Hand-over note: press shop visit, bending cell

The customer bends small oily steel blanks on press brakes in two shifts and can't find people to feed them. They want a six-axis robot arm on a floor track, with a suction gripper, that takes blanks from a stack, sets them into the brake and follows the sheet as it bends. Other shops have asked for the same, so plan for 150 a year. It sits in the middle of the market: price counts, but so does uptime.

What it has to do:
- Reach 2,430 mm to the wrist centre; 45 kg at the flange, its centre 150 mm ahead of the flange and up to 150 mm off axis.
- Travel at least 2.5 m, and cover 2.5 m in 3 s from standstill to standstill.
- Turn at the base through at least 270°, as stacks stand on both sides.
- Turn a blank half a turn either way at any wrist tilt, with the vacuum on.
- Repeat within ±0.2 mm, track included.
- The gripper lifts blanks to 3 kg, from 300 x 300 mm upward, and reports a missing sheet.
- Last 25,000 hours.

What it has to fit:
- Track no longer than 5.6 m, in a floor strip 1.6 m wide; 3 t in all.
- A concrete floor, up to 5 mm out of level along the track.
- The customer's other tools: flange to ISO 9409-1-100-6-M8.
- 400 V three-phase and 6 bar air. Our controls group supplies a separate cabinet. People tread on the lines where they leave for it.
- Scale, grit and oil mist.

Safety follows ISO 10218-1. Every axis holds when power fails. The track and the three main joints need mechanical stops that catch full speed with full load; parts of a stop may be renewed afterwards.

The designer's answer:

**What tips, and what pushes**

I start with the weights. I allow 610 kg for the arm, 500 kg for the carriage and 45 kg of load, so about 1,155 kg travels. At 1.45 m/s, 2.5 m takes 1.72 s, so speeding up and braking may each last 3 - 1.72 = 1.28 s. That asks for 1.13 m/s², or 1.3 kN plus the motor's own inertia.

Tipping is the harder case. The stretched arm and its load tilt the base by about 4,400 Nm standing still, and by 6,800 Nm when they lift to full speed in 0.5 s. With rollers 560 mm apart across the track, 4,400 Nm moves 7.9 kN from one side to the other, while each side carries only 5.7 kN of weight. A plain four-wheeled trolley would tip over. So each of the four guides holds a roller above the rail, one below and one beside it. Six of the twelve have eccentric studs to take out play.

**The track**

A solid steel bed of 480 x 200 x 4,825 mm would weigh 3.6 t and break the mass limit by itself. I weld two box tubes, 120 x 200 x 8 mm, to cross members. Welding pulls such a beam out of line, so the rail seats are milled afterwards. The rails are flat C45 bars, 160 x 25 mm, with an induction-hardened running edge. They overhang their seats by 70 mm, which lets rollers reach them from three sides. I prefer them to ball guides because a worn roller can be changed on its own, and with grit about, some will wear.

For the drive I weigh a ball screw against a rack. A 50 mm screw with 3.5 m free whirls at about 780 rpm; at 40 mm lead and 1.45 m/s it would turn at 2,200. The rack wins: module 4, in four lengths, with a 25-tooth pinion. A 20 Nm motor through 10 to 1 on a 50 mm pitch radius gives 4 kN, or 3.5 kN after losses. The gearbox plate shifts on an eccentric, so that the fitter can set 0.20 to 0.24 mm of backlash.

Levelling screws stand on pads that are welded to anchored floor plates once the beam is aligned. The nominal gap of 10 mm over the pads takes up the uneven floor.

**Holding the arm out**

The shoulder stands 550 mm ahead of the base axis, the link arm is 850 mm long, and the wrist centre lies 1,020 mm along and 145 mm across from the elbow: 550 + 850 + 1,030 = 2,430 mm. The link arm lies to one side, so the forearm can return to the middle plane.

Stretched level, the load alone puts 45 x 9.81 x 2.19 = 967 Nm on the shoulder, and I estimate 2,835 Nm with the arm's own weight. The 20 Nm motor through 162 to 1 gives about 2,700 Nm, too little. A counterbalance would cure that, but it adds a spring unit and two pivots that need service. A motor with 40 mm more stack on the same flange gives 27 x 162 x 0.833 = 3,640 Nm, just under the reducer's 3,700. I take the motor.

The elbow needs about 9.81 x (147 x 0.28 + 45 x 1.34) = 1,000 Nm and has 1,600. The base carries no weight in its turning direction. The stretched arm, load and rotor hold about 2.26 kJ at 120°/s, hence 1,030 kg m², and reaching that speed in 0.5 s takes 4,300 Nm of a 6,500 peak. All three joints use cycloidal reducers whose own bearings carry the next link.

**Keeping the wrist small**

Motors at the wrist would be simplest. Three of 8 kg there, instead of behind the elbow, add about 310 Nm at the shoulder and make the wrist bulky just where it follows the sheet beside the press. So they sit behind the elbow and drive three shafts, one inside another. Bevel gears and belts take two of the drives on through the fork.

The innermost shaft is 12 mm thick and 982 mm long. Unsupported it whirls near 1,500 rpm, yet A6 at 322°/s turns it at 3,170. A ball bearing near its middle halves the span and lifts the limit to about 6,000.

With the load 320 mm ahead of the wrist centre and 150 mm off axis, A4 and A5 see 45 x 9.81 x 0.353 = 156 Nm, against 280 and 250 rated. A6 sees 66 against 150.

**Making it**

At 150 a year, dies for castings this large won't pay. Column, link arm, arm housing, extension, fork, belt cover and swing housing are sand-cast in A356, all but the cover treated to T6, with draft and 3 mm of stock on machined faces. The link arm is a closed box with 12 mm walls; even 6,500 Nm at mid-length gives only about 20 MPa, where the casting bears about 60 in fatigue. The stress round its openings is still to be calculated. Each main reducer and its motor sit in seats bored in one set-up. Sheet brackets and covers are laser-cut, and bent where needed; shafts are turned and ground. Motors, reducers, rollers, chain and belts are bought.

**Lines and gripper**

Seven resolvers have 56 cores. I end them at a converter board on the carriage, so only four cores go on to the cabinet. A self-supporting chain brings power and air to the carriage. Round the base axis the harness lies as a loose coil between a 212 mm hub and a 680 mm ring, and winds up and down as the arm turns. Where people tread, a duct of 6 mm steel spans 355 mm: 1 kN in its middle gives 64 MPa.

Four 60 mm cups hold 98 N each, reckoned by area from the 55 N of a 45 mm cup. On an upright oily sheet, with friction of 0.2, that is 78 N against 29 N of weight. Each cup has its own ejector and vacuum switch, and two feelers report the sheet.

**Putting it together**

Align and level the beam, fit rails and racks, slide the carriage on from the end, then close the ends with buffers. Base, column and link arm follow. Forearm and wrist are built and leak-tested on a bench and bolted on whole. The hose covers and grommets are split, so they close round a laid harness. A socket on the junction box releases the arm's brakes; the track motor's brake is released at the floor socket. The shoulder motor's screws lie deep beside its frame and need a 300 mm bit.

**Against the brief**

- Reach 2,430 mm: met. 45 kg: met on holding torque at every joint.
- Travel: met, 3,000 mm. 2.5 m in 3 s: met by the sum above.
- Base turn: met, 292°.
- Half a turn of the blank: the axes do it (±350°). The air hose is my weak spot. With the wrist at its limit and the flange wound far, I expect it to bend on 12 to 14 mm where it wants 30. That misses the brief, so every robot needs a dress pack that keeps the hose to 30 mm there; its route has to be worked out and tested, and it adds cost.
- ±0.2 mm: to be tested. The rack's play alone is up to 0.24 mm in all; the shares of gearboxes and arm must be added up first.
- Blanks: 3 kg met at rest by the sum above. An upright blank has a factor of 2.7 at a friction of 0.2. The trade asks for at least 2, and 45 mm cups would give only 1.5. Oil can halve that friction, and the factor with it, to 1.3, so it is to be measured on the customer's sheet. Below 0.15 the gripper needs more or larger cups. How fast the arm may swing an upright blank is to be tested. 300 x 300 mm: met, as the cups cover 255 x 265. Missing sheet: met, by feelers and vacuum switches.
- 25,000 h: to be tested. I estimate 34,000 h for the bearing of the A5 cross shaft. Reducers, rollers, belts and moving lines need the same sum before release.
- Length 5,015 mm, strip 1,433 mm: met. Mass: met, about 2,400 kg by estimate.
- Floor, tool flange, supplies: met. Tread load: met on the duct, at 64 of 235 MPa. It ends at the floor socket; the cables from there to the cabinet need a duct too, which isn't in the model yet.
- Scale, grit and oil mist: wipers, covers and seals are there; to be tested.
- ISO 10218-1: to be tested together with the cabinet, which holds the stop circuit.
- Holding without power: met at the shoulder, whose brake holds 32 x 162 = 5,180 Nm, 1.8 times the worst weight. The other motors have brakes too; their torque is to be tested.
- Stops: to be tested, as the margins at shoulder and elbow are thin. I estimate 2.2 kJ, rotor included, on the track's 2.6 kJ buffer, 2.76 on the base's 3.4, 2.57 on the shoulder's 2.8 and 1.16 on the elbow's 1.25. The base's crush tubes are 120 mm long, as 100 mm would take 2.86 kJ and leave only 4%; the extra length costs 6° of turning. For the three joints I count the drive at rated torque. At its peak of 6,500 Nm the base would crush 94 mm of tube and has 81, so the cabinet must cap the torque near the stops, or all three need longer buffers still. Estimates can be out by more than the 8 to 9% left at shoulder and elbow, so their buffers need more stroke at the same force; how much has to be worked out, and it may cost a few degrees of turning. A corner of the shoulder's cast lug yields a little, so it is inspected whenever a crushed buffer is renewed. Cast aluminium may crack there, so the lug must be thickened until it no longer yields.
- Base reducer: 6,800 Nm of tilt on a 7,050 rating leaves little for heavier tools, and only 4% for errors in my estimate. The controls must therefore take 0.7 s to lift the stretched arm to full speed, which brings the tilt to 6,100 Nm.
- Price: not costed.

**Next steps**

The hose's dress pack, the duct to the cabinet, the longer buffers at shoulder and elbow and the thicker lug aren't in the model below yet, and all three steps hold up its release:

1. Size the lug and the buffers of base, shoulder and elbow, then run the track and the three main joints into their stops.
2. Measure the cups' friction on oiled sheet, then swing oiled 3 kg blanks on them.
3. Route the hose and try it at both wrist limits.

design.py (build123d, millimetres) builds the pieces and their assembly, and ends with product, the parts list, where each made piece names the folder of its shop programs. Its other words: bodies: what moves as one, the first standing still; joins: how the copies of a body hold; joints: a tree, each at 0 in the pose drawn; loops: pins that close a linkage; couples: gears, screws, belts and cables; order: each copy with the way it comes from, and how far; show: about six seconds of the product at work; stands: false if it is held, hung or bolted down; mounted: what a wall, door or bench holds; yearly: how many are made in a year; spec: the ratings, loads, sizes and flows of such a product; drives: what moves each axis; tools: tool points with their payload; harnesses: wires and cables with their ends, holds and runs, cut to length. Part 1 of 6:

FILE: design.py
"""Six-axis shelf robot (45 kg, 2430 mm reach) with a suction gripper, on a rack-driven floor track."""
import math
from bisect import bisect
from functools import cache
from itertools import accumulate
from typing import NamedTuple

from build123d import *


class Holes(NamedTuple):
    """Like holes in one face. Spots are (y, z) on an X face, (x, z) on a Y face and (x, y) on a Z face."""
    out: str
    level: float
    spots: list
    d: float
    depth: float
    kind: str = "through"  # or blind, tap, tap through, ream, ream through
    sink: tuple = (0, 0)  # counterbore: diameter, depth


class Motor(NamedTuple):
    square: float
    length: float
    flange: float
    pilot: float
    bolt_circle: float
    screw: int
    shaft: float
    shaft_l: float
    sockets: tuple  # power, resolver: (across, along)
    slide: float = 0  # each way, in slots of the flange
    longer: float = 0  # more stack than the frame's usual length has


class Shaft(NamedTuple):
    d: float
    start: float
    end: float
    flats: list  # (from, to)
    bore: float = 0
    seats: tuple = ()  # for needle bearings: diameter, depth at each end
    journal: float = 0  # length of a thinner end
    lands: tuple = ()  # (from, to) at k6 under gears and ball bearings, the rest at h6; without any, all is k6


class Reducer(NamedTuple):
    case: list  # (diameter, from, to), measured from the input side
    output: float
    length: float
    sleeve: tuple  # input: diameter, from, to
    pilot: tuple  # spigot on the output face: diameter, height
    bore: float  # hollow way through the output
    case_holes: Holes
    output_holes: Holes


def polar(r, angle, at=(0, 0)):
    return at[0] + r * math.cos(math.radians(angle)), at[1] + r * math.sin(math.radians(angle))


def circle(d, count, start=0.0, at=(0, 0)):
    return [polar(d / 2, start + 360 * k / count, at) for k in range(count)]


def grid(us, vs):
    return [(u, v) for u in us for v in vs]


def row(pitch, count, middle=0.0):
    return [middle + pitch * (k - (count - 1) / 2) for k in range(count)]


PITCH = {3: 0.5, 4: 0.7, 5: 0.8, 6: 1, 8: 1.25, 10: 1.5, 12: 1.75, 16: 2, 20: 2.5, 24: 3}  # ISO 261
CLEAR = {3: 3.4, 4: 4.5, 5: 5.5, 6: 6.6, 8: 9, 10: 11, 12: 13.5, 16: 17.5, 20: 22}  # ISO 273, medium
SOCKET_HEAD = {3: (5.5, 2.5), 4: (7, 3), 5: (8.5, 4), 6: (10, 5), 8: (13, 6), 10: (16, 8), 12: (18, 10), 16: (24, 14)}  # ISO 4762: head, key
HEXAGON = {6: (10, 4, 5.2), 8: (13, 5.3, 6.8), 12: (18, 7.5, 10.8), 16: (24, 10, 14.8), 20: (30, 12.5, 18), 24: (36, 15, 21.5)}  # flats, ISO 4017 head, ISO 4032 nut
CLINCH = {5: (6.4, 8.7, 2), 6: (8.7, 11, 4)}  # self-clinching nuts: hole, body, height
WASHERS = {  # bore, outside, thickness, what is bought
    "Roller washer": (25.3, 48.5, 4.6, "wide wedge-lock washer pair M24"),
    "Side roller washer": (21.4, 39, 3.4, "wide wedge-lock washer pair M20"),
    "Pinion lock washer": (13, 19.5, 2.5, "wedge-lock washer pair M12"),
    "Drive plate washer": (17, 30, 3, "ISO7089 M16"),
    "Base washer": (21, 37, 3, "ISO7089 M20"),
    "Reducer washer": (13, 24, 2.5, "hardened washer M12, 24 x 2.5, 300 HV"),
    "Shoulder washer": (17, 30, 3, "hardened washer M16, 30 x 3, 300 HV"),
    "Extension washer": (10.5, 20, 2, "hardened washer M10, 20 x 2, 300 HV"),
    "Fork washer": (8.4, 16, 1.6, "hardened washer M8, 16 x 1.6, 300 HV"),
    "Retaining washer": (5.3, 15, 1, "large or penny washer ISO7093 M5, 15 x 1, zinc steel"),
    "Idler washer": (8.4, 24, 2, "large or penny washer ISO7093 M8, 24 x 2, zinc steel"),
    "Earth washer": (8.4, 16, 1.6, "ISO7089 M8"),
}
STOCK, DRAFT = 3, 1.5  # sand castings: machining stock, draft

# ---- Axes. In each link's frame x points outward along the arm and y to the side that carries the A2 and A3 motors.
BASE_Z, BASE_HEADING = 685, 135
SHOULDER, LINK_L, FOREARM_L, FOREARM_Z, FLANGE_X = (550, 240), 850, 1020, 145, 170
POSE = {"track": 0, "A1": 3, "A2": -64, "A3": 88.5, "A4": 0, "A5": -94, "A6": -20}
LIMITS = {"track": (-1500, 1500), "A1": (-146, 146), "A2": (-105, 75), "A3": (-120, 158), "A4": (-350, 350), "A5": (-119, 119), "A6": (-350, 350)}
RATIO = {"track": 10, "A1": 162, "A2": 162, "A3": 145, "A4": 89, "A5": 89, "A6": 59}
MASTER = {"A1": 0, "A2": -90, "A3": 90, "A4": 0, "A5": 0, "A6": -90}  # where each zero gauge stands over its notch

# ---- Beam. Its long pieces are drawn in the beam's cross-section, about their own middle.
BEAM_X, BEAM_L = 245, 4825
TUBE_Y, TUBE_W, TUBE_Z, TUBE_WALL, TUBE_R = 180, 120, (70, 270), 8, 16
TUBE_CAP_T, DRAIN = 5, (60, 12)
CROSS_XS, CROSS_Z, CROSS_W, CROSS_WALL = (-2110, -1075, 20, 1115, 2600), (90, 250), 50, 8
FOOT_XS, FOOT_Y = (-2040, -1075, 20, 1115, 2530), 275
FOOT_BAR, FOOT_BAR_Z = (130, 640), (50, 70)
FLOOR_PLATE, FLOOR_PLATE_Y, FLOOR_T, FOOT_PAD, FOOT_PAD_Y = (400, 360), 370, 20, (230, 190), 300
ANCHOR_HOLES = Holes("+Z", FLOOR_T, grid(row(320, 2), (225, 470)), CLEAR[16], FLOOR_T)
LEVEL_TAPS = Holes("+Z", FOOT_BAR_Z[1], grid([0], row(2 * FOOT_Y, 2)), 24, 20, "tap through")
HOLD_DOWN_HOLES = Holes("+Z", FOOT_BAR_Z[1], grid(row(84, 2), row(590, 2)), CLEAR[12], 20)
HOLD_DOWN_TAPS = Holes("+Z", 2 * FLOOR_T, [s for s in HOLD_DOWN_HOLES.spots if s[1] > 0], 12, FLOOR_T, "tap through")
RACK_MODULE, RACK_TEETH, PINION_TEETH, BACKLASH = 4, 96, 25, 0.22
RACK_PITCH = math.pi * RACK_MODULE
RACK_STEP, RACK_L, RAIL_L = RACK_TEETH * RACK_PITCH, 1206, 2412.5
SEAT_Y, RAIL_Y, RAIL_Z, RAIL_SCREW_Y = (130, 230), (140, 300), (290, 315), 200
SEAT_SHOULDER_Z = 295  # the rails lie against this shoulder
# Each rack lies against a ground shoulder of its rail and is set to its neighbour's pitch with a gauge rack; its four 10.9 screws then hold 29 kN by friction, against the drive's 8.
RACK_LINE, RACK_BACK, RACK_FOOT, RACK_TOP, RACK_SCREW_Y = 140, 176, 313, 353, 161
RACK_RELIEF = (RACK_BACK - 5, RACK_FOOT - 0.5)  # a groove for the grinding wheel at the foot of the shoulder: its far side and floor
RAIL_HOLES = Holes("+Z", RAIL_Z[1], grid(row(460, 6), [RAIL_SCREW_Y]), CLEAR[20], 25)  # the outer bolts hold the rail's ends level with its neighbour
RAIL_END_TAPS = [Holes(out, x, grid(row(35, 3, 195), [sum(RAIL_Z) / 2]), 12, 24, "tap") for out, x in (("-X", -RAIL_L / 2), ("+X", RAIL_L / 2))]
SEAT_TAPS = Holes("+Z", RAIL_Z[0], RAIL_HOLES.spots, 20, 20, "tap through")
TUBE_HOLES = Holes("+Z", TUBE_Z[1], [(x + m, y) for m in row(2 * RACK_STEP, 2) for x, y in SEAT_TAPS.spots], CLEAR[20], TUBE_WALL)
BEAM_EARTH_TAP = Holes("+Y", TUBE_Y + TUBE_W / 2, [(-540, 100)], 8, TUBE_WALL, "tap through")
TUBE_VENT = Holes("+Y", BEAM_EARTH_TAP.level, [(765, 120)], 20, TUBE_WALL)
RACK_HOLES = Holes("+Z", RACK_TOP, grid(row(350, 4), [RACK_SCREW_Y]), 14, RACK_TOP - RACK_FOOT, sink=(20, 13))
RACK_COVER_HOLE = RACK_HOLES._replace(spots=[(0, RACK_SCREW_Y)], sink=(0, 0))
RACK_TAPS = Holes("+Z", RAIL_Z[1], [(x + m, y) for m in row(RACK_STEP, 2) for x, y in RACK_HOLES.spots + RACK_COVER_HOLE.spots], 12, 25, "tap through")
RACK_SEAT_HOLES = Holes("+Z", RAIL_Z[0], grid(row(RACK_STEP, 2), [RACK_SCREW_Y]), CLEAR[12], 20)
COVER_T = 3
RAIL_COVER = [(172, 316.5), (246, 316.5), (246, 430), (296, 430)]  # middle line of the sheet
RACK_COVER = [*grid((147, RAIL_COVER[1][0]), [RACK_TOP + COVER_T / 2]), *RAIL_COVER[2:]]
RAIL_COVER_HOLES = RAIL_HOLES._replace(level=RAIL_Z[1] + COVER_T, depth=COVER_T)
RACK_COVER_HOLES = Holes("+Z", RACK_TOP + COVER_T, grid(row(RACK_STEP, 2), [RACK_SCREW_Y]), CLEAR[12], COVER_T)
END_BAR, END_BAR_Z = [(0, -310, 8), (95, -310, 70), (95, 310, 70), (0, 310, 8), (0, 135, 10), (30, 95, 30), (30, -95, 30), (0, -135, 10)], (287, 347)
END_BAR_HOLES = Holes("+X", 95, [(s * y, z) for s in (1, -1) for y, z in RAIL_END_TAPS[0].spots], CLEAR[12], 95, sink=(20, 35))
# An overrun at full speed brings 1.2 kJ and the drive 0.7 kJ more. At the buffer's 65 kN each of the bar's six screws carries 37 kN of its 79.
BUFFER_D, BUFFER_L, BUFFER_Z = 125, 125, 340
BUFFER_PLATE, BUFFER_PLATE_X = 135, (-10, 30)
BUFFER_RIB, BUFFER_RIB_T, BUFFER_RIB_YS = [(30, END_BAR_Z[1]), (85, END_BAR_Z[1]), (85, 400, 35), (30, 400)], 20, row(80, 2)
BUFFER_TAP = Holes("-X", BUFFER_PLATE_X[0], [(0, BUFFER_Z)], 12, 22, "tap")

# ---- Energy chain, its trough and the floor connection
CHAIN_Y, CHAIN_W, CHAIN_H, CHAIN_PITCH, CHAIN_SIDE, CHAIN_PIN = -680, 300, 80, 91, 20, 42
CHAIN_START, CHAIN_END_Z, CHAIN_LANE = (140, 65), 540, -615  # first pin (x, z); height of the last; y of the cables
CHAIN_LINKS, CHAIN_LOWER, CHAIN_BEND = 35, 13, 9  # links in all, links lying in the trough, hinges in the bend
# No hinge bends back but the moving end's pivot, so the upper run carries itself: with the bend shut to its stops it still clears the connector plate by 120.
CHAIN_SWING, CHAIN_END_SWING, CHAIN_CAMBER = 30, -8, 0.6  # degrees a hinge
TROUGH_X, TROUGH_L, TROUGH_T = -980, 2380, 3
TROUGH = [(85, 23.5), (163, 23.5), (163, 105)]  # about the chain's middle
SLEEPER, SLEEPER_XS = (40, 22, 3, (-165, 205)), (-750, -350, 350, 750)  # width, height, wall, ends
TROUGH_HOLES = Holes("+Z", 25, grid(SLEEPER_XS, [105]), 10, TROUGH_T)  # plug welds
TROUGH_NUT_HOLES = Holes("+Z", 25, grid(row(2 * (CHAIN_START[0] - CHAIN_PITCH / 2 - TROUGH_X), 2), [105]), CLINCH[6][0], TROUGH_T)
FISH_PLATE, FISH_PLATE_XS, FISH_PLATE_Z = (50, 66), (-1160, 210), 68
FISH_PLATE_HOLES = Holes("+Z", TROUGH_T, grid([0], row(40, 2)), CLEAR[5], TROUGH_T)
FISH_PLATE_TAPS = Holes("+Y", TROUGH[-1][0] + TROUGH_T / 2, [(x, FISH_PLATE_Z + z) for x in FISH_PLATE_XS for _, z in FISH_PLATE_HOLES.spots], 5, TROUGH_T, "tap through")
SLEEPER_HOLE = Holes("+Z", SLEEPER[1], [(0, 185)], CLEAR[8], SLEEPER[1])
DUCT_X, DUCT_L, DUCT_T = 335, 230, 6  # it bears being stood on
DUCT = [(-880, 0), (-880, 140), (-525, 140), (-525, DUCT_T / 2), (-470, DUCT_T / 2)]
DUCT_HOLES = Holes("+Z", DUCT_T, grid(row(150, 2), [-488]), CLEAR[8], DUCT_T)
CONNECTOR_PLATE_X, CONNECTOR_PLATE_L, CONNECTOR_PLATE_T = 635, 360, DUCT_T
CONNECTOR_PLATE = [(-765, CONNECTOR_PLATE_T / 2), (-600, CONNECTOR_PLATE_T / 2), (-600, 255)]
CONNECTOR_PLATE_HOLES = Holes("+Z", CONNECTOR_PLATE_T, grid((20, 150), [-660]), CLEAR[8], CONNECTOR_PLATE_T)
MODULE, MODULE_AT = (270, 95, 32), (0, 175)
MODULE_PORTS = Holes("+Z", MODULE[2] + 6, grid(row(27, 8), row(30, 3)), 12, 10)
MODULE_TAPS = Holes("-Y", CONNECTOR_PLATE[-1][0] - CONNECTOR_PLATE_T / 2, grid(row(250, 2), [MODULE_AT[1]]), 5, CONNECTOR_PLATE_T, "tap through")
# Heavy-duty connectors of size 24 B, with six modules each: three for the twelve cores of 4 mm2, two of 17 small contacts and one for air
HOUSING, HOOD, GLAND = (144, 57, 81), (120, 43, 76), (50, 30)  # the gland is M40: flats, length
HOUSING_FOOT, HOUSING_GLAND_Z, HOOD_GLAND_Z, FLOOR_SOCKET_AT = 6, 52, 46, (-80, -686)
HOOD_EAR = (12, 8)  # two screws lock each hood
FLOOR_HOOD_HOLES, ARM_HOOD_HOLES = (Holes("+Z", HOOD_EAR[1], spots, CLEAR[5], HOOD_EAR[1]) for spots in (grid(row(132, 2), [0]), grid([0], row(54, 2))))
FLOOR_HOOD_TAPS, ARM_HOOD_TAPS = (Holes("+Z", HOUSING[2], h.spots, 5, 11, "tap") for h in (FLOOR_HOOD_HOLES, ARM_HOOD_HOLES))
FLOOR_SOCKET_HOLES = Holes("-Y", HOUSING[1] / 2 - HOUSING_FOOT, grid(row(100, 2), [-10]), CLEAR[5], HOUSING_FOOT)
FLOOR_SOCKET_TAPS = Holes("+Z", CONNECTOR_PLATE_T, [(FLOOR_SOCKET_AT[0] - z, FLOOR_SOCKET_AT[1] + x) for x, z in FLOOR_SOCKET_HOLES.spots], 5, CONNECTOR_PLATE_T, "tap through")
TRACK_PORT = Holes("-Y", -HOUSING[1] / 2, [(45, 45)], 20, 7, "blind")  # an M20 entry, for the track motor's own M23 socket
FLOOR_EARTH_HOLE = Holes("+Y", MODULE_TAPS.level + CONNECTOR_PLATE_T, [(150, 100)], CLEAR[8], CONNECTOR_PLATE_T)
CONNECTOR_PLATE_EYES = FLOOR_EARTH_HOLE._replace(spots=grid(row(330, 2), [238]))

# ---- Carriage, about the A1 axis
DECK, DECK_Z, DECK_HOLE = (900, 700), (445, 490), 440
GUIDE_X, HANGER_W, HANGER_Y, HANGER_FOOT = 320, 110, (302, 340), 195
ROLLER, SIDE_ROLLER = (110, 40, 30, 24), (72, 29, 24, 20)  # diameter, width, stud, thread
ECCENTRIC_COLLAR, ECCENTRIC_THROW = 6, 1  # an eccentric stud is so much thicker
STUD_SPARE = 9  # thread for the washer and beyond the nut
UPPER_Z, LOWER_Z = RAIL_Z[1] + ROLLER[0] / 2, RAIL_Z[0] - ROLLER[0] / 2
SIDE_BLOCK_W, SIDE_BLOCK_Y, SIDE_BLOCK_Z, SIDE_POCKET = 96, (302, 384), (280, 345), (78, 319)
SIDE_X, SIDE_Y = GUIDE_X + (HANGER_W + SIDE_BLOCK_W) / 2, RAIL_Y[1] + SIDE_ROLLER[0] / 2
WIPER_TAPS = [Holes(out, x, grid((315, 345), [332]), 6, 14, "tap") for out, x in (("-X", -SIDE_BLOCK_W / 2), ("+X", SIDE_BLOCK_W / 2))]
WIPER_T, WIPER_Y, WIPER_Z = 20, (255, 360), (280, 343)
SKIRT_Y, SKIRT_FOOT, SKIRT_GUSSET = (315, 335), 315, (35, 100)  # a gusset runs down each hanger
SKIRT_TAPS = Holes("-Y", -SKIRT_Y[1], grid(row(42, 3, -162), [390]), 10, 20, "tap through")  # for accessories
DRIVER_X, DRIVER_TUBE = 130, (100, 50, 4, 8)  # width, height, wall, corner
DRIVER_PATH = [(-347, 360), (-575, 360), (-575, 467), (-830, 467)]
DRIVER_FLANGE, DRIVER_FLANGE_Z = (180, 115), 380
DRIVER_HOLES = Holes("-Y", DRIVER_PATH[0][0], grid(row(140, 2, DRIVER_X), row(70, 2, DRIVER_FLANGE_Z)), CLEAR[12], 12)
DRIVER_TAPS = Holes("-Y", -SKIRT_Y[1], DRIVER_HOLES.spots, 12, 20, "tap through")
DRIVER_PLATE, DRIVER_PLATE_Z = [(85, -825), (232, -825), (232, -660, 10), (295, -660, 10), (295, -535, 10), (85, -535)], (492, 500)
STRIKER_W, STRIKER_T, STRIKER_FOOT, STRIKER_INSET = 130, 60, 290, 10  # a block at each end meets the buffer first
STRIKER_PROUD = 10  # the front one stands out from the deck, so that the wipers stay clear of the end bar with the buffer shut
TRACK_GAUGE_X, TRACK_GAUGE_Z, TRACK_GAUGE_T = -150, 150, 8  # the track's zero gauge
GAUGE_ARM = [(-20, TRACK_GAUGE_Z - 20, 6), (20, TRACK_GAUGE_Z - 20, 6), (20, SKIRT_FOOT), (-20, SKIRT_FOOT)]
GAUGE_ARM_TAP = Holes("+Y", SKIRT_Y[0] + TRACK_GAUGE_T, [(0, TRACK_GAUGE_Z)], 8, TRACK_GAUGE_T, "tap through")
# With the carriage on its rails, the notch stud is screwed in or out, by up to 6 mm, until it clears the cartridge by 1.5, and is locked
NOTCH_BOSS, NOTCH_STUD_L, NOTCH_GAP = (30, 40), 45, 1.5
NOTCH_BOSS_TAP = Holes("+Z", NOTCH_BOSS[1], [(0, 0)], 12, 30, "tap")
DRIVE_AT = (740, RACK_LINE - RACK_MODULE * PINION_TEETH / 2)
DRIVE_SHELF, DRIVE_SHELF_Z = [(360, -225), (600, -225, 40), (970, -85, 12), (970, 225, 20), (360, 225)], (415, 445)
DRIVE_SEAT_X, DRIVE_SEAT_Z = 570, 443  # milled on the welded carriage
DRIVE_PLATE, DRIVE_PLATE_T, GEARBOX_PILOT, PINION_HOLE = (300, 230), 20, 90, 124
DRIVE_PLATE_HOLES = Holes("+Z", DRIVE_PLATE_T, [(-125, -85), (-125, 85), (125, 85)], 20, DRIVE_PLATE_T)
ECCENTRIC_SPOT, ECCENTRIC_D, ECCENTRIC_HEAD = (125, -85), 28, (36, 10)
DRIVE_TAPS = Holes("+Z", DRIVE_SEAT_Z, [(DRIVE_AT[0] + x, DRIVE_AT[1] + y) for x, y in DRIVE_PLATE_HOLES.spots + [ECCENTRIC_SPOT]], 16, DRIVE_SEAT_Z - DRIVE_SHELF_Z[0], "tap through")
GEARBOX, GEARBOX_H, GEARBOX_FLANGE, GEARBOX_SHAFT = 190, 170, -180, 40
GEARBOX_HOLES = Holes("+Z", 18, grid(row(156, 2), row(156, 2)), CLEAR[12], 18)
GEARBOX_TAPS = Holes("+Z", DRIVE_PLATE_T, GEARBOX_HOLES.spots, 12, DRIVE_PLATE_T, "tap through")
PINION_Z, PINION_W, PINION_HUB, PINION_KEY = RACK_FOOT + 2, 40, (70, 65), (12, 23.3)  # DIN 6885 key 12 x 8
PINION_ROOT = [(0, 0.6), (0.25, 1.7), (0.9, 2.45)]  # fillet: height over the root, degrees from the middle of the gap
PINION_WASHER = (56, 6)
FELT_TAP = Holes("-Z", DRIVE_SHELF_Z[0], [(DRIVE_AT[0], DRIVE_AT[1] - RACK_MODULE * PINION_TEETH)], 12, 20, "tap")  # a felt pinion greases pinion and rack
RISER_D, RISER_T, RISER_TOP, RISER_MOUTH = 530, 15, 635, 15
RISER_FLANGE, RISER_FLANGE_T = (850, 470), 20
RISER_RIB, RISER_RIB_T, RISER_RIB_ANGLES = [(265, 490), (335, 490), (335, 635), (265, 635)], 15, (60, 120, 240, 300)

# ---- Bought drive units, about their mounting face
BIG_MOTOR = Motor(180, 260, 12, 130, 215, 12, 32, 58, ((0, 180), (0, 238)))
SHOULDER_STACK = 40  # A2 has no counterbalance, so its motor has a longer stack on the same flange and shaft
SHOULDER_MOTOR = BIG_MOTOR._replace(length=BIG_MOTOR.length + SHOULDER_STACK, sockets=tuple((u, v + SHOULDER_STACK) for u, v in BIG_MOTOR.sockets), longer=SHOULDER_STACK)
WRIST_MOTOR = Motor(126, 185, 10, 95, 145, 8, 19, 56, ((-20, 115), (20, 166)))
BELT_MOTOR = WRIST_MOTOR._replace(slide=3)  # the A4 and A5 motors slide to tension their belts
SOCKET_RISE, SOCKET_MOUTH = 20, 24  # M23 angled receptacle
MAIN_GEAR = Reducer([(255, 0, 25), (295, 25, 60), (250, 60, 100)], 220, 112, (48, -10, 60), (100, 6), 0,
                    Holes("-Z", 25, circle(275, 12, 0), 12, 35, "tap through"), Holes("+Z", 112, circle(172, 10, 18), 16, 32, "tap"))
ELBOW_GEAR = Reducer([(200, 0, 54), (238, 54, 82), (196, 82, 96)], 170, 104, (48, -60, 50), (80, 6), 0,
                     Holes("+Z", 82, circle(220, 12, 15), CLEAR[10], 28), Holes("+Z", 104, circle(136, 10, 18), 12, 26, "tap"))
A4_GEAR = Reducer([(140, 0, 15), (180, 15, 35), (140, 35, 60)], 112, 65, (52, 0, 40), (47, 4), 35,
                  Holes("+Z", 35, circle(161, 8, 22.5), CLEAR[8], 20), Holes("+Z", 65, circle(68, 8, 22.5), 8, 18, "tap"))
A5_GEAR = Reducer([(134, 0, 8), (110, 8, 44)], 96, 50, (25, -21, 44), (56, 3), 18,
                  Holes("-Z", 0, circle(123, 10, 18), CLEAR[5], 8), Holes("-Z", 0, circle(76, 6, 30), CLEAR[8], 50, sink=(14, 9)))
A6_GEAR = Reducer([(110, 0, 45), (138, 45, 53)], 96, 61, (20, -56, 30), (24, 4), 16,
                  Holes("+Z", 53, circle(126, 10, 18), CLEAR[5], 8), Holes("+Z", 61, circle(44, 6), 8, 18, "tap"))
A6_GEAR_CAP = (A6_GEAR.bore, 4)  # shuts the bore through which an anvil pin backs the input shaft while its gear is pressed on
MAIN_GEAR_STACK = 136  # from the output face to the motor's flange

# ---- Base, about the A1 axis on top of the round plate
BASE_D, BASE_T, BASE_TONGUE = 920, 30, [(0, -250), (0, 250), (-490, 250, 40), (-490, -250, 40)]
BASE_BOLT_R, BASE_FEET = 400, {"Front base foot": (40, 75), "Rear base foot": (145,)}  # the angles of each foot's bolts
BASE_FOOT_W, BASE_FOOT_T, BASE_FOOT_END = 56, 12, 6  # each end in degrees
BASE_HOLES = Holes("+Z", 0, [polar(BASE_BOLT_R, s * a) for s in (1, -1) for angles in BASE_FEET.values() for a in angles], CLEAR[20], BASE_T)
BASE_TAPS = Holes("+Z", -BASE_T, BASE_HOLES.spots, 20, RISER_FLANGE_T, "tap through")
BASE_PINS = Holes("+Z", 0, circle(770, 2, 110), 20, BASE_T, "ream through")
RISER_PINS = BASE_PINS._replace(level=-BASE_T, depth=RISER_FLANGE_T)
HUB_D, HUB_H, HUB_BORE, HUB_SPIGOT, HUB_TURN = 212, 96, 90, (130, 8), -36
HUB_HOLES = Holes("+Z", HUB_H, MAIN_GEAR.output_holes.spots, CLEAR[16], HUB_H)
BASE_HUB_HOLES = Holes("-Z", -BASE_T, HUB_HOLES.spots, CLEAR[16], BASE_T)
BASE_SLOT = [(-125, -195, 30), (95, -195, 30), (95, -112, 30), (-125, -112, 30)]  # harness way
RING_D, RING_T, RING_H, RING_SEAM, RING_GAP = 680, 3, 115, 105, 0.4  # seam and gap in degrees
RING_SCREW_ANGLE, RING_SCREW_ZS = 2.5, (22, 88)
RING_STRAP_T, RING_STRAP_ANGLES, RING_STRAP_Z = 8, row(10, 2, -RING_SCREW_ANGLE), (5, RING_H - 5)
RING_TAB, RING_TAB_ANGLES = (30, 30, 5), (52, 83, 130, 230, 277, 308)
RING_TAB_HOLE = Holes("+Z", RING_TAB[2], [(357, 0)], CLEAR[6], RING_TAB[2])
RING_TAPS = Holes("+Z", 0, [polar(RING_TAB_HOLE.spots[0][0], a) for a in RING_TAB_ANGLES], 6, 14, "tap")
# The stretched arm, its load and the rotor bring 2.26 kJ to the A1 stop, and the drive 0.5 kJ more; a buffer takes 3.4 kJ.
# The block's faces are turned so that each buffer lies along the dog's path.
STOP_TURN, STOP_FACE, STOP_BLOCK_H, A1_BUFFER = 20, -77, 45, (32, 120)
STOP_BLOCK = [(x, s * (STOP_FACE + polar(x, STOP_TURN)[1]) / math.cos(math.radians(STOP_TURN)), 3) for s in (1, -1) for x in (345, 425)[::s]]
STOP_HOLES = Holes("+Z", STOP_BLOCK_H, grid([400], row(64, 2)), CLEAR[16], STOP_BLOCK_H)
STOP_TAPS = Holes("+Z", 0, STOP_HOLES.spots, 16, BASE_T, "tap through")
STOP_BUFFER_TAPS = {s * STOP_TURN: Holes(out, s * STOP_FACE, [(362, 28)], 8, 14, "tap") for out, s in (("-Y", -1), ("+Y", 1))}
SHELF, SHELF_T = [(-390, -195, 15), (-390, -45, 15), (-540, -45, 30), (-540, 45, 30), (-390, 45, 15), (-390, 195, 15), (-945, 195, 15), (-1072, 68, 15), (-1072, -195, 15)], 12
SHELF_HOLES = Holes("+Z", SHELF_T, grid((-420, -465), row(300, 2)), CLEAR[12], SHELF_T)
SHELF_TAPS = Holes("+Z", 0, SHELF_HOLES.spots, 12, BASE_T, "tap through")
BASE_EARTH_TAP = Holes("+Z", 0, [(-420, 0)], 8, BASE_T, "tap through")

# ---- Junction box, about the middle of its floor; its lids face -y
BOX_X, BOX_W, BOX_D, BOX_H, BOX_T, BOX_LIP = -895, 280, 140, 350, 3, 22
BOX_SHELL = [(BOX_LIP - 140, -68.5), (-138.5, -68.5), (-138.5, 68.5), (138.5, 68.5), (138.5, -68.5), (140 - BOX_LIP, -68.5)]
BOX_FLOOR, BOX_FLOOR_T, BOX_OPENING = (340, 140), 8, (240, 110)
ENTRY_SPOTS, ENTRY_BORES, ENTRY_Z, ENTRY_LEDGE = grid([BOX_W / 2 - BOX_T - z for z in (HOUSING[2] + HOOD_GLAND_Z, HOUSING_GLAND_Z)], [30]), (35, 39), 20, 10  # cable entry plate, which lies on a ledge of the shelf
BOX_FLOOR_HOLES = Holes("+Z", BOX_FLOOR_T, grid(row(310, 2), row(70, 2)), CLEAR[8], BOX_FLOOR_T)
LID, LID_T, LID_ZS = (276, 170), 4, (94, 265)
LID_SPOTS = grid(row(254, 2), row(140, 2))
LID_WINDOW, GASKET_T, GASKET_GAP = (236, 152), 3, 2  # each lid presses a foam gasket on the front frame
LID_NUT_HOLES = Holes("-Y", -BOX_D / 2, [(x, z + m) for m in LID_ZS for x, z in LID_SPOTS], CLINCH[5][0], BOX_T)
LID_HOLES = Holes("-Y", -LID_T, LID_SPOTS, CLEAR[5], LID_T)
SERVICE_SOCKET, SERVICE_AT, SERVICE_CUT = (170, 45, 28), (25, 32), (110, 34)
SERVICE_TAPS = Holes("-Y", -LID_T, grid(row(156, 2, SERVICE_AT[0]), [SERVICE_AT[1]]), 4, LID_T, "tap through")
BOARD, BOARD_T, BOARD_Z, STANDOFF = (220, 90), 1.6, 295, 10
RESOLVER_PLUG_XS = row(-17.5, 7, 20)
BOARD_HOLES = Holes("+Z", BOARD_T, grid(row(104, 3), row(78, 2)), 3.2, BOARD_T)
BOARD_TAPS = Holes("+Y", BOX_D / 2, [(x, BOARD_Z + y) for x, y in BOARD_HOLES.spots], 3, BOX_T, "tap through")
COUPLER_AT, COUPLER_TAPS = (ENTRY_SPOTS[0][1], 175), Holes("-Z", 0, grid(row(132, 2), row(45, 2)), 5, HOUSING_FOOT, "tap through")  # on the side wall, with both glands over their entries
COUPLER_HOLES = Holes("+X", BOX_W / 2, [(COUPLER_AT[0] + y, COUPLER_AT[1] + x) for x, y in COUPLER_TAPS.spots], CLEAR[5], BOX_T)
BOX_SIDE_HOLES = Holes("-X", -BOX_W / 2, [(-35, 135), (-42, 45)], 20, BOX_T)
BOX_GLAND_HOLE = Holes("+X", BOX_W / 2, [(-42, 80)], 20, BOX_T)
BOX_EARTH_HOLE = Holes("-X", -BOX_W / 2, [(40, 45)], CLEAR[8], BOX_T)
TAG_PLATE, TAG_PLATE_Z = [(141.5, -20), (141.5, -66), (180, -66)], (205, 325)
TAG_PLATE_TAPS = Holes("+X", BOX_W / 2, grid([-36], row(90, 2, sum(TAG_PLATE_Z) / 2)), 5, BOX_T, "tap through")
TAG_PLATE_HOLES = Holes("+X", BOX_W / 2 + BOX_T, TAG_PLATE_TAPS.spots, CLEAR[5], BOX_T)
LUG_L, LUG_W, LUG_D, LUG_BARREL, LUG_T, TOOTHED_T = 23.5, 13, 7.5, 11, 2, 0.8  # cable lug 16 mm2 and its DIN 6798 washer

# ---- Column. Rows of a casting: x, lower and upper z, far and near y, fullness (far, near).
PLATE_D, PLATE_Z, PLATE_DRAFT, COLUMN_WALL, COLUMN_BLEND = 690, (118, 148), 1.2, 18, 28
COLUMN_ROWS = [(x, 266 - top, top, far, near, (4, 3.5)) for x, top, far, near in
               [(-248, 282, -125, 170), (-100, 338, -178, 238), (0, 384, -190, 256), (90, 418, -184, 250), (180, 444, -150, 228), (275, 454, -112, 200), (370, 448, -100, 176), (465, 427, -98, 162), (550, 400, -96, 154)]]
COLUMN_END, COLUMN_BLEND_XS = (60, "dome"), (-243, 290)  # the blend fades out at both ends
KEEL_ROWS = [(350, 134, 200, -88, 150, (6, 6)), (415, 120, 210, -88, 148, (6, 6)), (465, 92, 220, -88, 146, (6, 6)), (520, 80, 230, -88, 144, (6, 6))]
BARREL_D, BARREL_Y, WELL_D = 344, (-105, 172), 306
A1_MOTOR_Z, LINK_FACE = HUB_H + MAIN_GEAR_STACK, -120
A2_MOTOR_Y = LINK_FACE + MAIN_GEAR_STACK
LIFT_PAD_XS, LIFT_PAD_Z, LIFT_PAD_Y = (-51, 73), 270, 260
LIFT_TAPS = Holes("+Y", LIFT_PAD_Y, grid(LIFT_PAD_XS, row(70, 2, LIFT_PAD_Z)), 12, 18, "tap")
# The link arm's rib meets a buffer on a lug of the barrel 2 degrees beyond each limit of A2. It stops the stretched and loaded arm from full speed once, and is then renewed.
A2_RIB, A2_RIB_ANGLE, A2_RIB_TOP, A2_OVERRUN = (178, 246), 14, -92, 2  # radii, half its angle
A2_BUFFER, A2_BUFFER_AT, A2_LUG_Y = (30, 60), (196, -107), (-122, -90)
A2_LUG = [(r, A2_BUFFER[1] + w) for r, w in ((150, -STOCK), (213, -STOCK), (210, 30), (115, 60))]  # along the radius, and away from the rib
CABLE_SLOT = [(-365, -80), (-254, -80, 20), (-254, 80, 20), (-365, 80)]
SLOT_LUG_X, SLOT_LUG_W, SLOT_COVER_Z, SLOT_COVER_T, DOG_W = -348, 280, (14, 148), 30, 56
SLOT_COVER_TAPS = Holes("-X", SLOT_LUG_X, grid(row(196, 2) + row(246, 2), [133]), 12, 30, "tap")
SLOT_COVER_HOLES = Holes("-X", SLOT_LUG_X - SLOT_COVER_T, SLOT_COVER_TAPS.spots, CLEAR[12], SLOT_COVER_T, sink=(20, 12))
COLUMN_WINDOW, COLUMN_PORT, BARREL_PORT = (250, 120), ((280, 290), 70), ((85, 290), 70)  # core and cable ways
GUARD, GUARD_W, GUARD_T = [(205, 448.5), (98, 448.5), (98, 538), (-100, 538), (-160, 478), (-160, 293.5), (-196, 293.5)], 30, 3
GUARD_TAPS = [Holes("+Z", z - GUARD_T / 2, [(x, 0)], 6, 12, "tap") for x, z in ((182, GUARD[0][1]), (-181, GUARD[-1][1]))]
GUARD_PAD, GUARD_PAD_TAPS = (90, 12), Holes("+Z", GUARD[2][1] + GUARD_T / 2, grid(row(64, 2), [0]), 5, GUARD_T, "tap through")
GUARD_PAD_HOLES = Holes("+Z", GUARD_PAD_TAPS.level + GUARD_PAD[1], GUARD_PAD_TAPS.spots, CLEAR[5], GUARD_PAD[1])

# ---- Link arm
LINK_MID, LINK_WALL, LINK_BACK, LINK_FLOOR = -165, 12, -272, -146
LINK_ROWS = [(x, -half, half, far, -126, (3.5, 7)) for x, half, far in [(-162, 162, -268), (145, 143, -266), (330, 125, -258), (560, 113, -250), (700, 111, -252), (770, 120, -258), (985, 135, -264)]]
LINK_HUBS = [((0, 0), MAIN_GEAR, 204), ((LINK_L, 0), ELBOW_GEAR, 164)]  # centre, reducer, opening in the back
LINK_COVER_T, LINK_RIM, HOSE_HOLE = 3, 44, 63
LINK_COVER_TAPS = [Holes("-Y", LINK_BACK, circle(opening + LINK_RIM / 2, 6, 30, at), 6, 13, "tap") for at, gear, opening in LINK_HUBS]
LINK_HOLES = [Holes("+Y", LINK_FACE, [(at[0] + u, v) for u, v in gear.output_holes.spots], CLEAR[gear.output_holes.d], LINK_FACE - LINK_FLOOR) for at, gear, opening in LINK_HUBS]
LINK_GATE, LINK_GATE_X = (30, 24), -162  # stub of the gate
# The elbow's buffer lies in a pocket, whose wall takes the blow. Forearm, load and rotor bring 0.76 kJ, weight and drive 0.4 kJ more; 1.25 kJ crush its wedge by 26 mm, and it is then renewed.
ELBOW_BUFFER, ELBOW_BUFFER_Y = [(682, -58, 6.5), (682, 58, 6.5), (644, 24, 6.5), (644, -24, 6.5)], (-142, -95)
ELBOW_PAD, ELBOW_PAD_AT, ELBOW_PAD_Y = (96, 136), (678, 0), -122
ELBOW_BUFFER_T = ELBOW_BUFFER_Y[1] - ELBOW_BUFFER_Y[0]
ELBOW_BUFFER_TAPS = Holes("+Y", ELBOW_BUFFER_Y[0], grid([664], row(36, 2)), 8, 14, "tap through")
BUFFER_SCREW = (10, 40, 8, 13)  # ISO 7379: shoulder, its length, thread, its length
ELBOW_BUFFER_HOLES = Holes("+Y", ELBOW_BUFFER_Y[1], ELBOW_BUFFER_TAPS.spots, BUFFER_SCREW[0] + 0.2, ELBOW_BUFFER_T, sink=(17, ELBOW_BUFFER_T - BUFFER_SCREW[1]))

# ---- Arm housing, about A3
ARM_WALL, ARM_REAR, ARM_STEP, ARM_FRONT, ARM_SEAT, A3_MOTOR_Y, A3_MOTOR_TURN = 9, -228, -200, 440, -70, 55, -25
ARM_ROWS = [(-238, -62, 218, -72, 72, (6, 6)), (-190, -68, 256, -72, 74, (6, 6)), (-100, -108, 256, -68, 84, (5, 5)), (0, -140, 252, -66, 92, (5, 4)), (94, -122, 250, -68, 94, (5, 4)),
            (206, -48, 248, -80, 94, (4, 4)), (317, 50, 246, -90, 92, (2.8, 3)), (380, 54, 240, -90, 90, (2.2, 2.3)), (420, 55, 235, -90, 90, (2, 2))]
BULGE_ROWS = [(-210, 66, 250, -30, 212, (6, 6)), (-160, 70, 249, -30, 206, (6, 6)), (-125, 104, 247, -30, 192, (5, 5)), (-60, 168, 242, -30, 150, (4, 4)), (20, 186, 232, -30, 72, (3, 3))]
ARM_RIB_ROWS = [(-40, 200, 238, -20, 88, (3, 3)), (100, 202, 237, -20, 92, (3, 3)), (220, 204, 235, -20, 89, (3, 3)), (290, 206, 232, -20, 76, (3, 3)), (350, 208, 226, -20, 40, (3, 3))]  # runs on from the bulge
ARM_COLLAR, ARM_NOSE_BORE, ELBOW_BARREL, A3_RECESS = 188, 70, 262, 200
BELT_CENTRES = 135
ON_AXIS, A4_MOTOR_AT, A5_MOTOR_AT = (0, FOREARM_Z), (BELT_CENTRES, FOREARM_Z), (0, FOREARM_Z - BELT_CENTRES)
BULKHEAD, TUNNEL_D = (-128, -108), 54
BULKHEAD_TAPS = Holes("-X", BULKHEAD[0], grid([0], row(74, 2, FOREARM_Z)), 5, 11, "tap")
HOSE_WAY, HOSE_WAY_D = (227, 76), 66
ELBOW_LUG, ELBOW_LUG_ANGLES, ELBOW_LUG_TOP = (168, 202), (-3, 41), ELBOW_PAD_Y + 2  # radii; its radial faces meet the buffer 2.5 degrees beyond each limit of A3
BELT_PLUG_AT, BELT_PLUG_D, BELT_PLUG_Y = (-138, 166), 44, 204
EXTENSION_TAPS = Holes("+X", ARM_FRONT, circle(104, 8, 22.5, ON_AXIS), 10, 22, "tap through")
VALVE_PLATE_TAPS = Holes("+Z", 262, grid((-150, 180), [0]), 8, 13, "tap")
VALVE_BOSS_FOOT = 236  # inside the housing
VALVE_PLATE, VALVE_PLATE_X, VALVE_PLATE_L, VALVE_PLATE_T = [(-60, 263.5), (45, 263.5), (45, 318)], 12, 405, 3
VALVE, VALVE_AT = (150, 56, 42), (60, -22)
VALVE_NUT_HOLES = Holes("+Z", 265, grid(row(134, 2, VALVE_AT[0]), [VALVE_AT[1]]), CLINCH[5][0], VALVE_PLATE_T)
VALVE_PLATE_PORTS = Holes("+Y", 46.5, grid((167, 118, 12, -57), [295]), 20, VALVE_PLATE_T)
VALVE_PLATE_AIR = VALVE_PLATE_PORTS._replace(spots=grid((142, 192), [280]), d=8)

# ---- Extension and wrist. Stations along the forearm count from A3; the fork is drawn about the wrist centre.
EXTENSION_END, EXTENSION_FLANGE = 640, 458
EXTENSION_SKIN = [(148, 432), (163, 480), (178, 545), (184, 600), (182, 648)]  # diameter, station
EXTENSION_ROOM = [(126, 461), (140, 480), (158, 545), (162, 595), (134, 612)]
EXTENSION_HOLES = Holes("-X", ARM_FRONT, circle(104, 8, 22.5), CLEAR[10], EXTENSION_FLANGE - ARM_FRONT)
A4_GEAR_X, WRIST_RING_X, WRIST_RING_D, WRIST_SEAL = 625, (660, 707), 180, (110, 130, 12)
WRIST_RING_HOLES = Holes("+X", WRIST_RING_X[1], A4_GEAR.case_holes.spots, CLEAR[8], 47, sink=(14, 22))  # the screws back out with the fork in place
WRIST_TAPS = Holes("+X", EXTENSION_END, A4_GEAR.case_holes.spots, 8, 17, "tap")
BREATHER_TAP, BREATHER_TURN = Holes("+Y", 93, [(618, 0)], 8, 24, "tap through", (26, 3)), 40  # so many degrees down the side
NECK_D = 108  # under the wrist seal's hard sleeve
FORK_ROWS = [(-310, -74, 74, -148, 78, (7, 5)), (-245, -74, 74, -148, 78, (7, 5)), (-192, -75, 75, -148, 79, (7, 6)), (-90, -77, 77, -148, 100, (7, 8)), (78, -78, 78, -148, 100, (7, 8))]

FORK_NECK, FORK_FACE, FORK_GAP, FORK_THROAT, FORK_CHAMBER = -330, -80, 62, -150, (122, -298)
THROAT_CAP, THROAT_COLLAR = (120, 12), 18  # shuts the mitre gears' oil room
FORK_SCREW_SEAT, MITRE_X = (86, -306), -250
FORK_HOLES = Holes("-X", FORK_NECK, A4_GEAR.output_holes.spots, CLEAR[8], FORK_SCREW_SEAT[1] - FORK_NECK)
# The cartridge carries the A5 cross shaft in a 6205 and a 6005, 23.5 apart, and goes in with its gear on. Both belts and the gear put 1.1 kN on the 6205: 34,000 h at a mean 1000 rpm.
CARTRIDGE = [(66, FORK_FACE - 11), (66, FORK_FACE - 6), (102, FORK_FACE - 6), (102, FORK_FACE), (85, FORK_FACE), (85, -54)]
CARTRIDGE_HOLES = Holes("-Y", CARTRIDGE[2][1], circle(94, 6, 30), CLEAR[4], 6)
CARTRIDGE_TAPS = Holes("-Y", FORK_FACE, [(MITRE_X + x, z) for x, z in CARTRIDGE_HOLES.spots], 4, 12, "tap")
OIL_TAPS = [Holes(out, s * 76, [(-190, 0)], 12, 16, "tap through") for out, s in (("+Z", 1), ("-Z", -1))]  # filler, which takes the vent, and drain
A5_GEAR_Y = FORK_FACE - 8
A5_GEAR_TAPS = Holes("-Y", FORK_FACE, A5_GEAR.case_holes.spots, 5, 10, "tap")
BELT_COVER_WALL = 5
BELT_COVER_TAPS = Holes("-Y", FORK_FACE, grid((-280, -180, -75), row(112, 2)), 5, 11, "tap")
BELT_COVER_HOLES = Holes("-Y", -150, BELT_COVER_TAPS.spots, CLEAR[5], 70, sink=(10, 19))
TRUNNION = [(50, 46), (50, 60), (56, 60), (56, 90), (100, 90), (100, 100)]  # diameter, y
TRUNNION_SCALLOPS, TRUNNION_ANGLES = (62, 52, 95), (70, 190, 310)  # diameter, radius of their centres, floor; three screws lie in each
TRUNNION_HOLES = Holes("+Y", TRUNNION_SCALLOPS[2], [polar(37, a + b) for a in TRUNNION_ANGLES for b in (-24, 0, 24)], CLEAR[6], 5)
TRUNNION_TAPS = Holes("+Y", 90, TRUNNION_HOLES.spots, 6, 13, "tap")
BEARING_CAP, CAP_SEAT_Y = [(50, 64), (50, 78), (92, 78), (92, 83)], 78
CAP_HOLES = Holes("+Y", BEARING_CAP[-1][1], circle(76, 4, 45), CLEAR[4], 5, sink=(8, 2))
CAP_TAPS = Holes("+Y", CAP_SEAT_Y, [(MITRE_X + x, z) for x, z in CAP_HOLES.spots], 4, 11, "tap")
RELIEF = [(20, 0), (20, 1), (0.2, 4.6)]  # drilled behind a 6000 bearing, clear of its inner ring
SWING_D, SWING_Y, SWING_NOSE, SWING_FLAT, A6_GEAR_X = 164, 60, (148, 130), 112, 85
SWING_ROOM = (128, -18, 33)  # diameter, from, to
SWING_TAPS = Holes("-Y", A5_GEAR_Y + A5_GEAR.length, A5_GEAR.output_holes.spots, 8, 20, "tap through")
GREASE_TAP = Holes("-X", -SWING_D / 2, [(8, 0)], 12, 19, "tap through")
A6_GEAR_TAPS = Holes("+X", SWING_NOSE[1], A6_GEAR.case_holes.spots, 5, 12, "tap")
FLANGE_D, FLANGE_T, FLANGE_PILOT = 125, 24, (63, 6)  # ISO 9409-1-100-6-M8
FLANGE_TAPS = Holes("+Z", 0, circle(100, 6), 8, 15, "tap")
FLANGE_PIN = Holes("+Z", 0, [(0, 50)], 8, 8, "ream")
FLANGE_KEY = Holes("+Z", A6_GEAR.length, [(0, -38)], 8, 8, "blind")  # a dowel in the reducer's output clocks the flange
FLANGE_SLOT, FLANGE_SLOT_FLOOR = (11, FLANGE_KEY.d + 0.03), 9 - FLANGE_T  # it stands in a radial slot, F9 across, so that the pilot alone centres the flange
FLANGE_HOLES = Holes("+Z", -FLANGE_PILOT[1], A6_GEAR.output_holes.spots, CLEAR[8], FLANGE_T - FLANGE_PILOT[1], sink=(14, 9))

# ---- Wrist drive
SHAFT_FLAT, END_FLOAT = 1, 2
PRESS, LIGHT_PRESS, GEAR_PRESS, SLIP = 0.011, 0.007, 0.018, 0.02  # shafts k6, the 6000 bearings k5, and M6 in the cap; gears P6; pulleys, sockets and the trunnion's pocket G7
A4_SHAFT = Shaft(40, -160, 660, [(-160, -138), (623, 660)], 28, (32, 20, 0))
STEADY_X = 265  # a sealed ball bearing on the A6 shaft slides into the honed A5 tube, which keeps both under their whirling speeds
A5_SHAFT = Shaft(25, -190, 730, [(-190, -168), (716, 730)], 18, (18, 0, 0), lands=((694, 730),))
A6_SHAFT = Shaft(12, -226, 756, [(740, 756)], lands=((STEADY_X - 5, STEADY_X + 5), (730, 756)))
A5_CROSS_SHAFT = Shaft(25, -114, -40, [(-114, -92), (-54, -40)], 14, (18, 20, 0))
A6_CROSS_SHAFT = Shaft(12, -136, 72, [(-136, -115), (15, 63)], journal=9, lands=((14, 63),))
A6_SWING_SHAFT = Shaft(12, -136, 54, [(-136, -115), (15, 45)], journal=9, lands=((14, 45),))
RUNNING, SPLINE, SPLINE_RELIEF = -0.01, (0.5, 22, 26), (9.6, 6)  # h6; module, teeth and length of the A6 shaft's push-on end; the hob's run-out
BEARINGS = {"6908": (40, 62, 12), "6005": (25, 47, 12), "63005": (25, 47, 16), "6205": (25, 52, 15), "6000": (10, 26, 8), "6001": (12, 28, 8), "6701": (12, 18, 4), "6010": (50, 80, 16)}  # ISO 15
NEEDLES = {"HK2520": (25, 32, 20), "HK1216": (12, 18, 16)}  # ISO 3245
SEALS = {"A5 shaft seal": (30, 40, 7), "A6 shaft seal": (12, 18, 3)}  # ISO 6194; one of each on the long shafts, and one on the cross shafts
SEAL_RING, SEAL_LEAD_IN, GEAR_SHIM = (25, 30, 10), (27.3, 3), (25.1, 30, 1)  # each A5 seal runs on a ground ring with a DIN 3760 lead-in, so that no flat of a shaft touches its lip
# Bore, outside, length. Each spacer is faced to suit at assembly, and sets its gear's cone distance.
SPACERS = {"A6 gear spacer": (12.1, 16, 2), "Long gear spacer": (12.1, 14, 35), "Swing gear spacer": (12.1, 14, 17)}
BIG_MITRE, SMALL_MITRE = (2.5, 32, 31, 40, 53, 25), (2, 22, 15, 25, 29, 12)  # module, teeth, front, hub, back, bore
BELT_PITCH, ARM_PULLEY, WRIST_PULLEY = 5, (36, 15), (32, 15)  # teeth, belt width
A4_BELT_X, A5_BELT_X, A5_BELT_Y, A6_BELT_Y = -150, -180, -103.5, -125.5
KEY_WAY_TAP = Holes("-Y", ARM_ROWS[1][3], [(A5_BELT_X, FOREARM_Z)], 12, 10, "tap through")  # a key reaches the A5 pulley's set screw through it
BELT_LAND, BELT_BACK, BELT_TOOTH = 0.572, 1.17, [(-1.7, 0), (-1.3, 1.2), (-0.6, 1.9), (0.6, 1.9), (1.3, 1.2), (1.7, 0)]  # HTD 5M
WRIST_BELT_L, IDLER_XS, IDLER_THROW, IDLER_HEX = 665, row(46, 2, MITRE_X / 2), 4, (27, 4)  # each wrist belt has an idler on an eccentric of its own
WRIST_PULLEY_R, IDLER_R, IDLER_W = WRIST_PULLEY[0] * BELT_PITCH / math.tau, BEARINGS["63005"][1] / 2 + BELT_BACK, BEARINGS["63005"][2]


def belt_leg(x, z):
    """The span from a wrist pulley to an idler at (x, z), and its slope in radians."""
    apart, radii = math.hypot(x, z), WRIST_PULLEY_R + IDLER_R
    return math.sqrt(apart ** 2 - radii ** 2), math.asin(radii / apart) - math.atan2(z, abs(x))


def belt_length(z):
    return math.tau * WRIST_PULLEY_R - MITRE_X + sum(span + slope * (WRIST_PULLEY_R + IDLER_R) for span, slope in (belt_leg(x, z) for x in IDLER_XS))


IDLER_Z = min(row(0.01, 1001, 25), key=lambda z: abs(belt_length(z) - WRIST_BELT_L))
IDLER_JOURNAL = [(24.98, 0), (24.98, IDLER_W - 0.2), (23.98, IDLER_W + 0.3)]
IDLER_HOLE = Holes("+Z", IDLER_JOURNAL[-1][1], [(IDLER_THROW, 0)], CLEAR[8], IDLER_JOURNAL[-1][1] + IDLER_HEX[1])
IDLER_TAPS = Holes("-Y", FORK_FACE, [(x + IDLER_THROW, IDLER_Z) for x in IDLER_XS], 8, -FORK_FACE - FORK_GAP, "tap through")
PILLARS = {name: (CLEAR[8], 16, FORK_FACE - y - IDLER_W / 2 - IDLER_HEX[1]) for name, y in (("Idler spacer", A5_BELT_Y), ("Long idler spacer", A6_BELT_Y))}

# ---- Zero gauges: a probe pushes the cartridge's pin into a hardened notch on the next link
GAUGE_L, LONG_GAUGE_L, NOTCH_L, NOTCH_POST_H, HOLDER = 10, 27, 9, 35, (44, 10, 20)
HOLDER_HOLES = Holes("+Z", HOLDER[2], grid(row(30, 2), [0]), CLEAR[5], HOLDER[2])
HOLDER_TAP = Holes("+Y", HOLDER[1] / 2, [(0, HOLDER[2] / 2)], 8, HOLDER[1], "tap through")
HOLDER_FEET = {"A2": ("+Z", SHOULDER[1] + 178, (SHOULDER[0], -84), 0), "A3": ("-Z", -142, (0, -63), 180), "A4": ("-Z", -72, (-303, 0), 90)}  # on column, arm housing and fork: face, level, middle, angle
HOLDER_TAPS = {axis: Holes(out, level, [polar(x, angle, at) for x, _ in HOLDER_HOLES.spots], 5, 11.5, "tap") for axis, (out, level, at, angle) in HOLDER_FEET.items()}
A1_GAUGE_R, A1_GAUGE_ANGLE, ZERO_POST_D = 324, 205, 20  # the A1 notch stands on a post that is pressed into the base plate, inside the ring
ZERO_POST_HOLE = Holes("+Z", 0, [polar(A1_GAUGE_R, A1_GAUGE_ANGLE + MASTER["A1"])], 16, BASE_T, "ream through")
A1_GAUGE_TAP = Holes("+Z", RING_H + 2 + LONG_GAUGE_L, [polar(A1_GAUGE_R, A1_GAUGE_ANGLE)], 8, 24, "tap through")
A5_GAUGE_TAP = Holes("+Y", TRUNNION[-1][1], [(-66, 0)], 8, TRUNNION[-1][1] - FORK_GAP, "tap through", (18, 12))
GAUGE_BAR_X, GAUGE_BAR_W, GAUGE_BAR_Z = (89, 162), 16, (-79, -71)  # reaches from the swing housing over the flange's rim
GAUGE_BAR_HOLES = Holes("-Z", GAUGE_BAR_Z[0], grid((96, 108), [0]), CLEAR[5], 8)
GAUGE_BAR_TAPS, A6_GAUGE_TAP = Holes("-Z", GAUGE_BAR_Z[1], GAUGE_BAR_HOLES.spots, 5, 10, "tap"), Holes("-Z", GAUGE_BAR_Z[0], [(155, 0)], 8, 8, "tap through")
NOTCH_TAPS = {axis: Holes(out, level, [spot], 6, NOTCH_L + 2, "tap") for axis, out, level, spot in (
    ("A2", "+Y", A2_RIB_TOP, (HOLDER_FEET["A2"][1] - SHOULDER[1] + HOLDER[2] / 2, 0)), ("A3", "+Y", ELBOW_PAD_Y, (LINK_L + HOLDER_FEET["A3"][1] - HOLDER[2] / 2, 0)),
    ("A4", "+X", WRIST_RING_X[1], (0, HOLDER_FEET["A4"][1] - HOLDER[2] / 2)), ("A5", "+Y", SWING_Y, A5_GAUGE_TAP.spots[0]), ("A6", "+Y", FLANGE_D / 2, (0, A6_GAUGE_TAP.spots[0][0] - FLANGE_X)),
    ("A1", "+Z", RING_H, (0, 0)))}

# ---- Gripper, about the flange's face
GRIPPER_PLATE, GRIPPER_T = (175, 130), 10
PROFILE, PROFILE_SLOT, PROFILE_BORE = 45, (10, 20, 5, 11), 6.8  # slot: mouth, width, lip, depth
PROFILE_CELL, PROFILE_CELLS = 6.5, grid(row(32, 2), row(32, 2))  # a hollow in each corner
BAR_X, BAR_L, CUP_ROWS = 65, 240, 205
GRIPPER_HOLES = Holes("+Z", GRIPPER_T, [s for s in FLANGE_TAPS.spots if abs(s[1]) > 1], CLEAR[8], GRIPPER_T, sink=(14, 3))
GRIPPER_PIN = Holes("+Z", GRIPPER_T, FLANGE_PIN.spots, 8, GRIPPER_T, "ream through")
GRIPPER_BAR_HOLES = Holes("-Z", 0, grid(row(2 * BAR_X, 2), row(100, 2)), CLEAR[6], GRIPPER_T, sink=(11, 6))  # flush, as the supply hose sweeps this face
POST, POST_Z, BAR_Z = 20, (20, 146), GRIPPER_T + PROFILE / 2
POST_GROOVE, NUT_RIB, POST_NUT_RIB = 3, -1, 2.5  # a post is keyed on the rib of its nut, which stands so far over the profile
POST_HOLES = Holes("+X", POST / 2, [(0, BAR_Z)], CLEAR[6], POST)
POST_PORT, POST_CUP_TAP = Holes("-Y", -POST / 2, [(0, 123)], 8, 7, "tap"), Holes("+Z", POST_Z[1], [(0, 0)], 10, 9, "tap")
POST_CHANNEL = Holes("+Z", POST_Z[1], [(0, 0)], 5, 26, "blind")
SWITCH_PORT, SWITCH_L = POST_PORT._replace(out="+Y", level=POST / 2), 20  # for a vacuum switch
CUP_D, CUP_H, EJECTOR_X, EJECTOR_L, FEELER_L = 60, 32, 28, 70, 152
CROSS_BAR_YS = row(150, 2)
BAR_HOLES = Holes("+X", PROFILE / 2, grid(CROSS_BAR_YS, [0]), CLEAR[8], PROFILE, sink=(14, PROFILE_SLOT[3]))
MANIFOLD, MANIFOLD_TAPS = (46, 36, 64), Holes("+Z", GRIPPER_T, grid(row(58, 2), [0]), 5, 9, "tap")

# ---- Harness clips: the tapped hole of each, and the angle in that face at which the bundle runs
HOSE_D, CLIP_W, CLIP_FOOT = 45, 20, 13
CLIP_BORES = {"Harness clip": 35, "Hose clip": HOSE_D, "Lead clip": 15, "Supply clip": 10}
BELL_R, BELL_ANGLE, BELL_T = 30, 75, 3  # the mouths of the supply clips, over which hose and lead bend as the wrist turns
DRIVER_CLIP = (Holes("+Z", DRIVER_PLATE_Z[1], [(272, -584)], 8, 8, "tap through"), 180)
HUB_CLIP = (Holes("+X", HUB_D / 2 - 1, [(0, 52)], 8, 14, "tap"), 180)  # on a flat
COLUMN_CLIPS = [(Holes("-X", CABLE_SLOT[1][0], [(44, sum(PLATE_Z) / 2)], 8, 14, "tap"), -38), (Holes("-Y", -196, [(-70, 305)], 8, 14, "tap"), 0), (Holes("+Z", 150, [(120, -262)], 8, 14, "tap"), -25)]
ARM_CLIP, LEAD_CLIP = (Holes("+Y", 118, [(150, 165)], 8, 14, "tap"), -25), (Holes("-Y", ARM_SEAT, [(-218, 78)], 8, 14, "tap"), -90)
SUPPLY_CLIP = (Holes("-Y", -BREATHER_TAP.level, BREATHER_TAP.spots, 8, 16, "tap", (44, 3)), 0)
WRIST_CLIP = (Holes("-Y", -166, [(MITRE_X / 2, 0)], 8, 14, "tap", (26, 2)), 0)  # on a boss of the belt cover
GRIPPER_CLIP = (Holes("-Y", CROSS_BAR_YS[0] - PROFILE / 2, [(18, BAR_Z)], 8, PROFILE_SLOT[3]), 90)  # in a slot nut


# ---- Features
AXES = {"X": Vector(1, 0, 0), "Y": Vector(0, 1, 0), "Z": Vector(0, 0, 1)}
CUT, KEEP = Mode.SUBTRACT, Mode.INTERSECT


def way(out):
    return AXES[out[1]] * (1 if out[0] == "+" else -1)


def point(axis, level, spot=(0, 0)):
    return Vector({"X": (level, *spot), "Y": (spot[0], level, spot[1]), "Z": (*spot, level)}[axis[-1]])


def mount(out, level, at=(0, 0), angle=0):
    """A place on a face: z along the way that it looks, x at an angle in it."""
    return Plane(point(out, level, at), x_dir=point(out, 0, polar(1, angle)), z_dir=way(out)).location


def across(axis, level):
    return {"X": Plane.YZ.offset(level), "Y": Plane.XZ.offset(-level), "Z": Plane.XY.offset(level)}[axis]
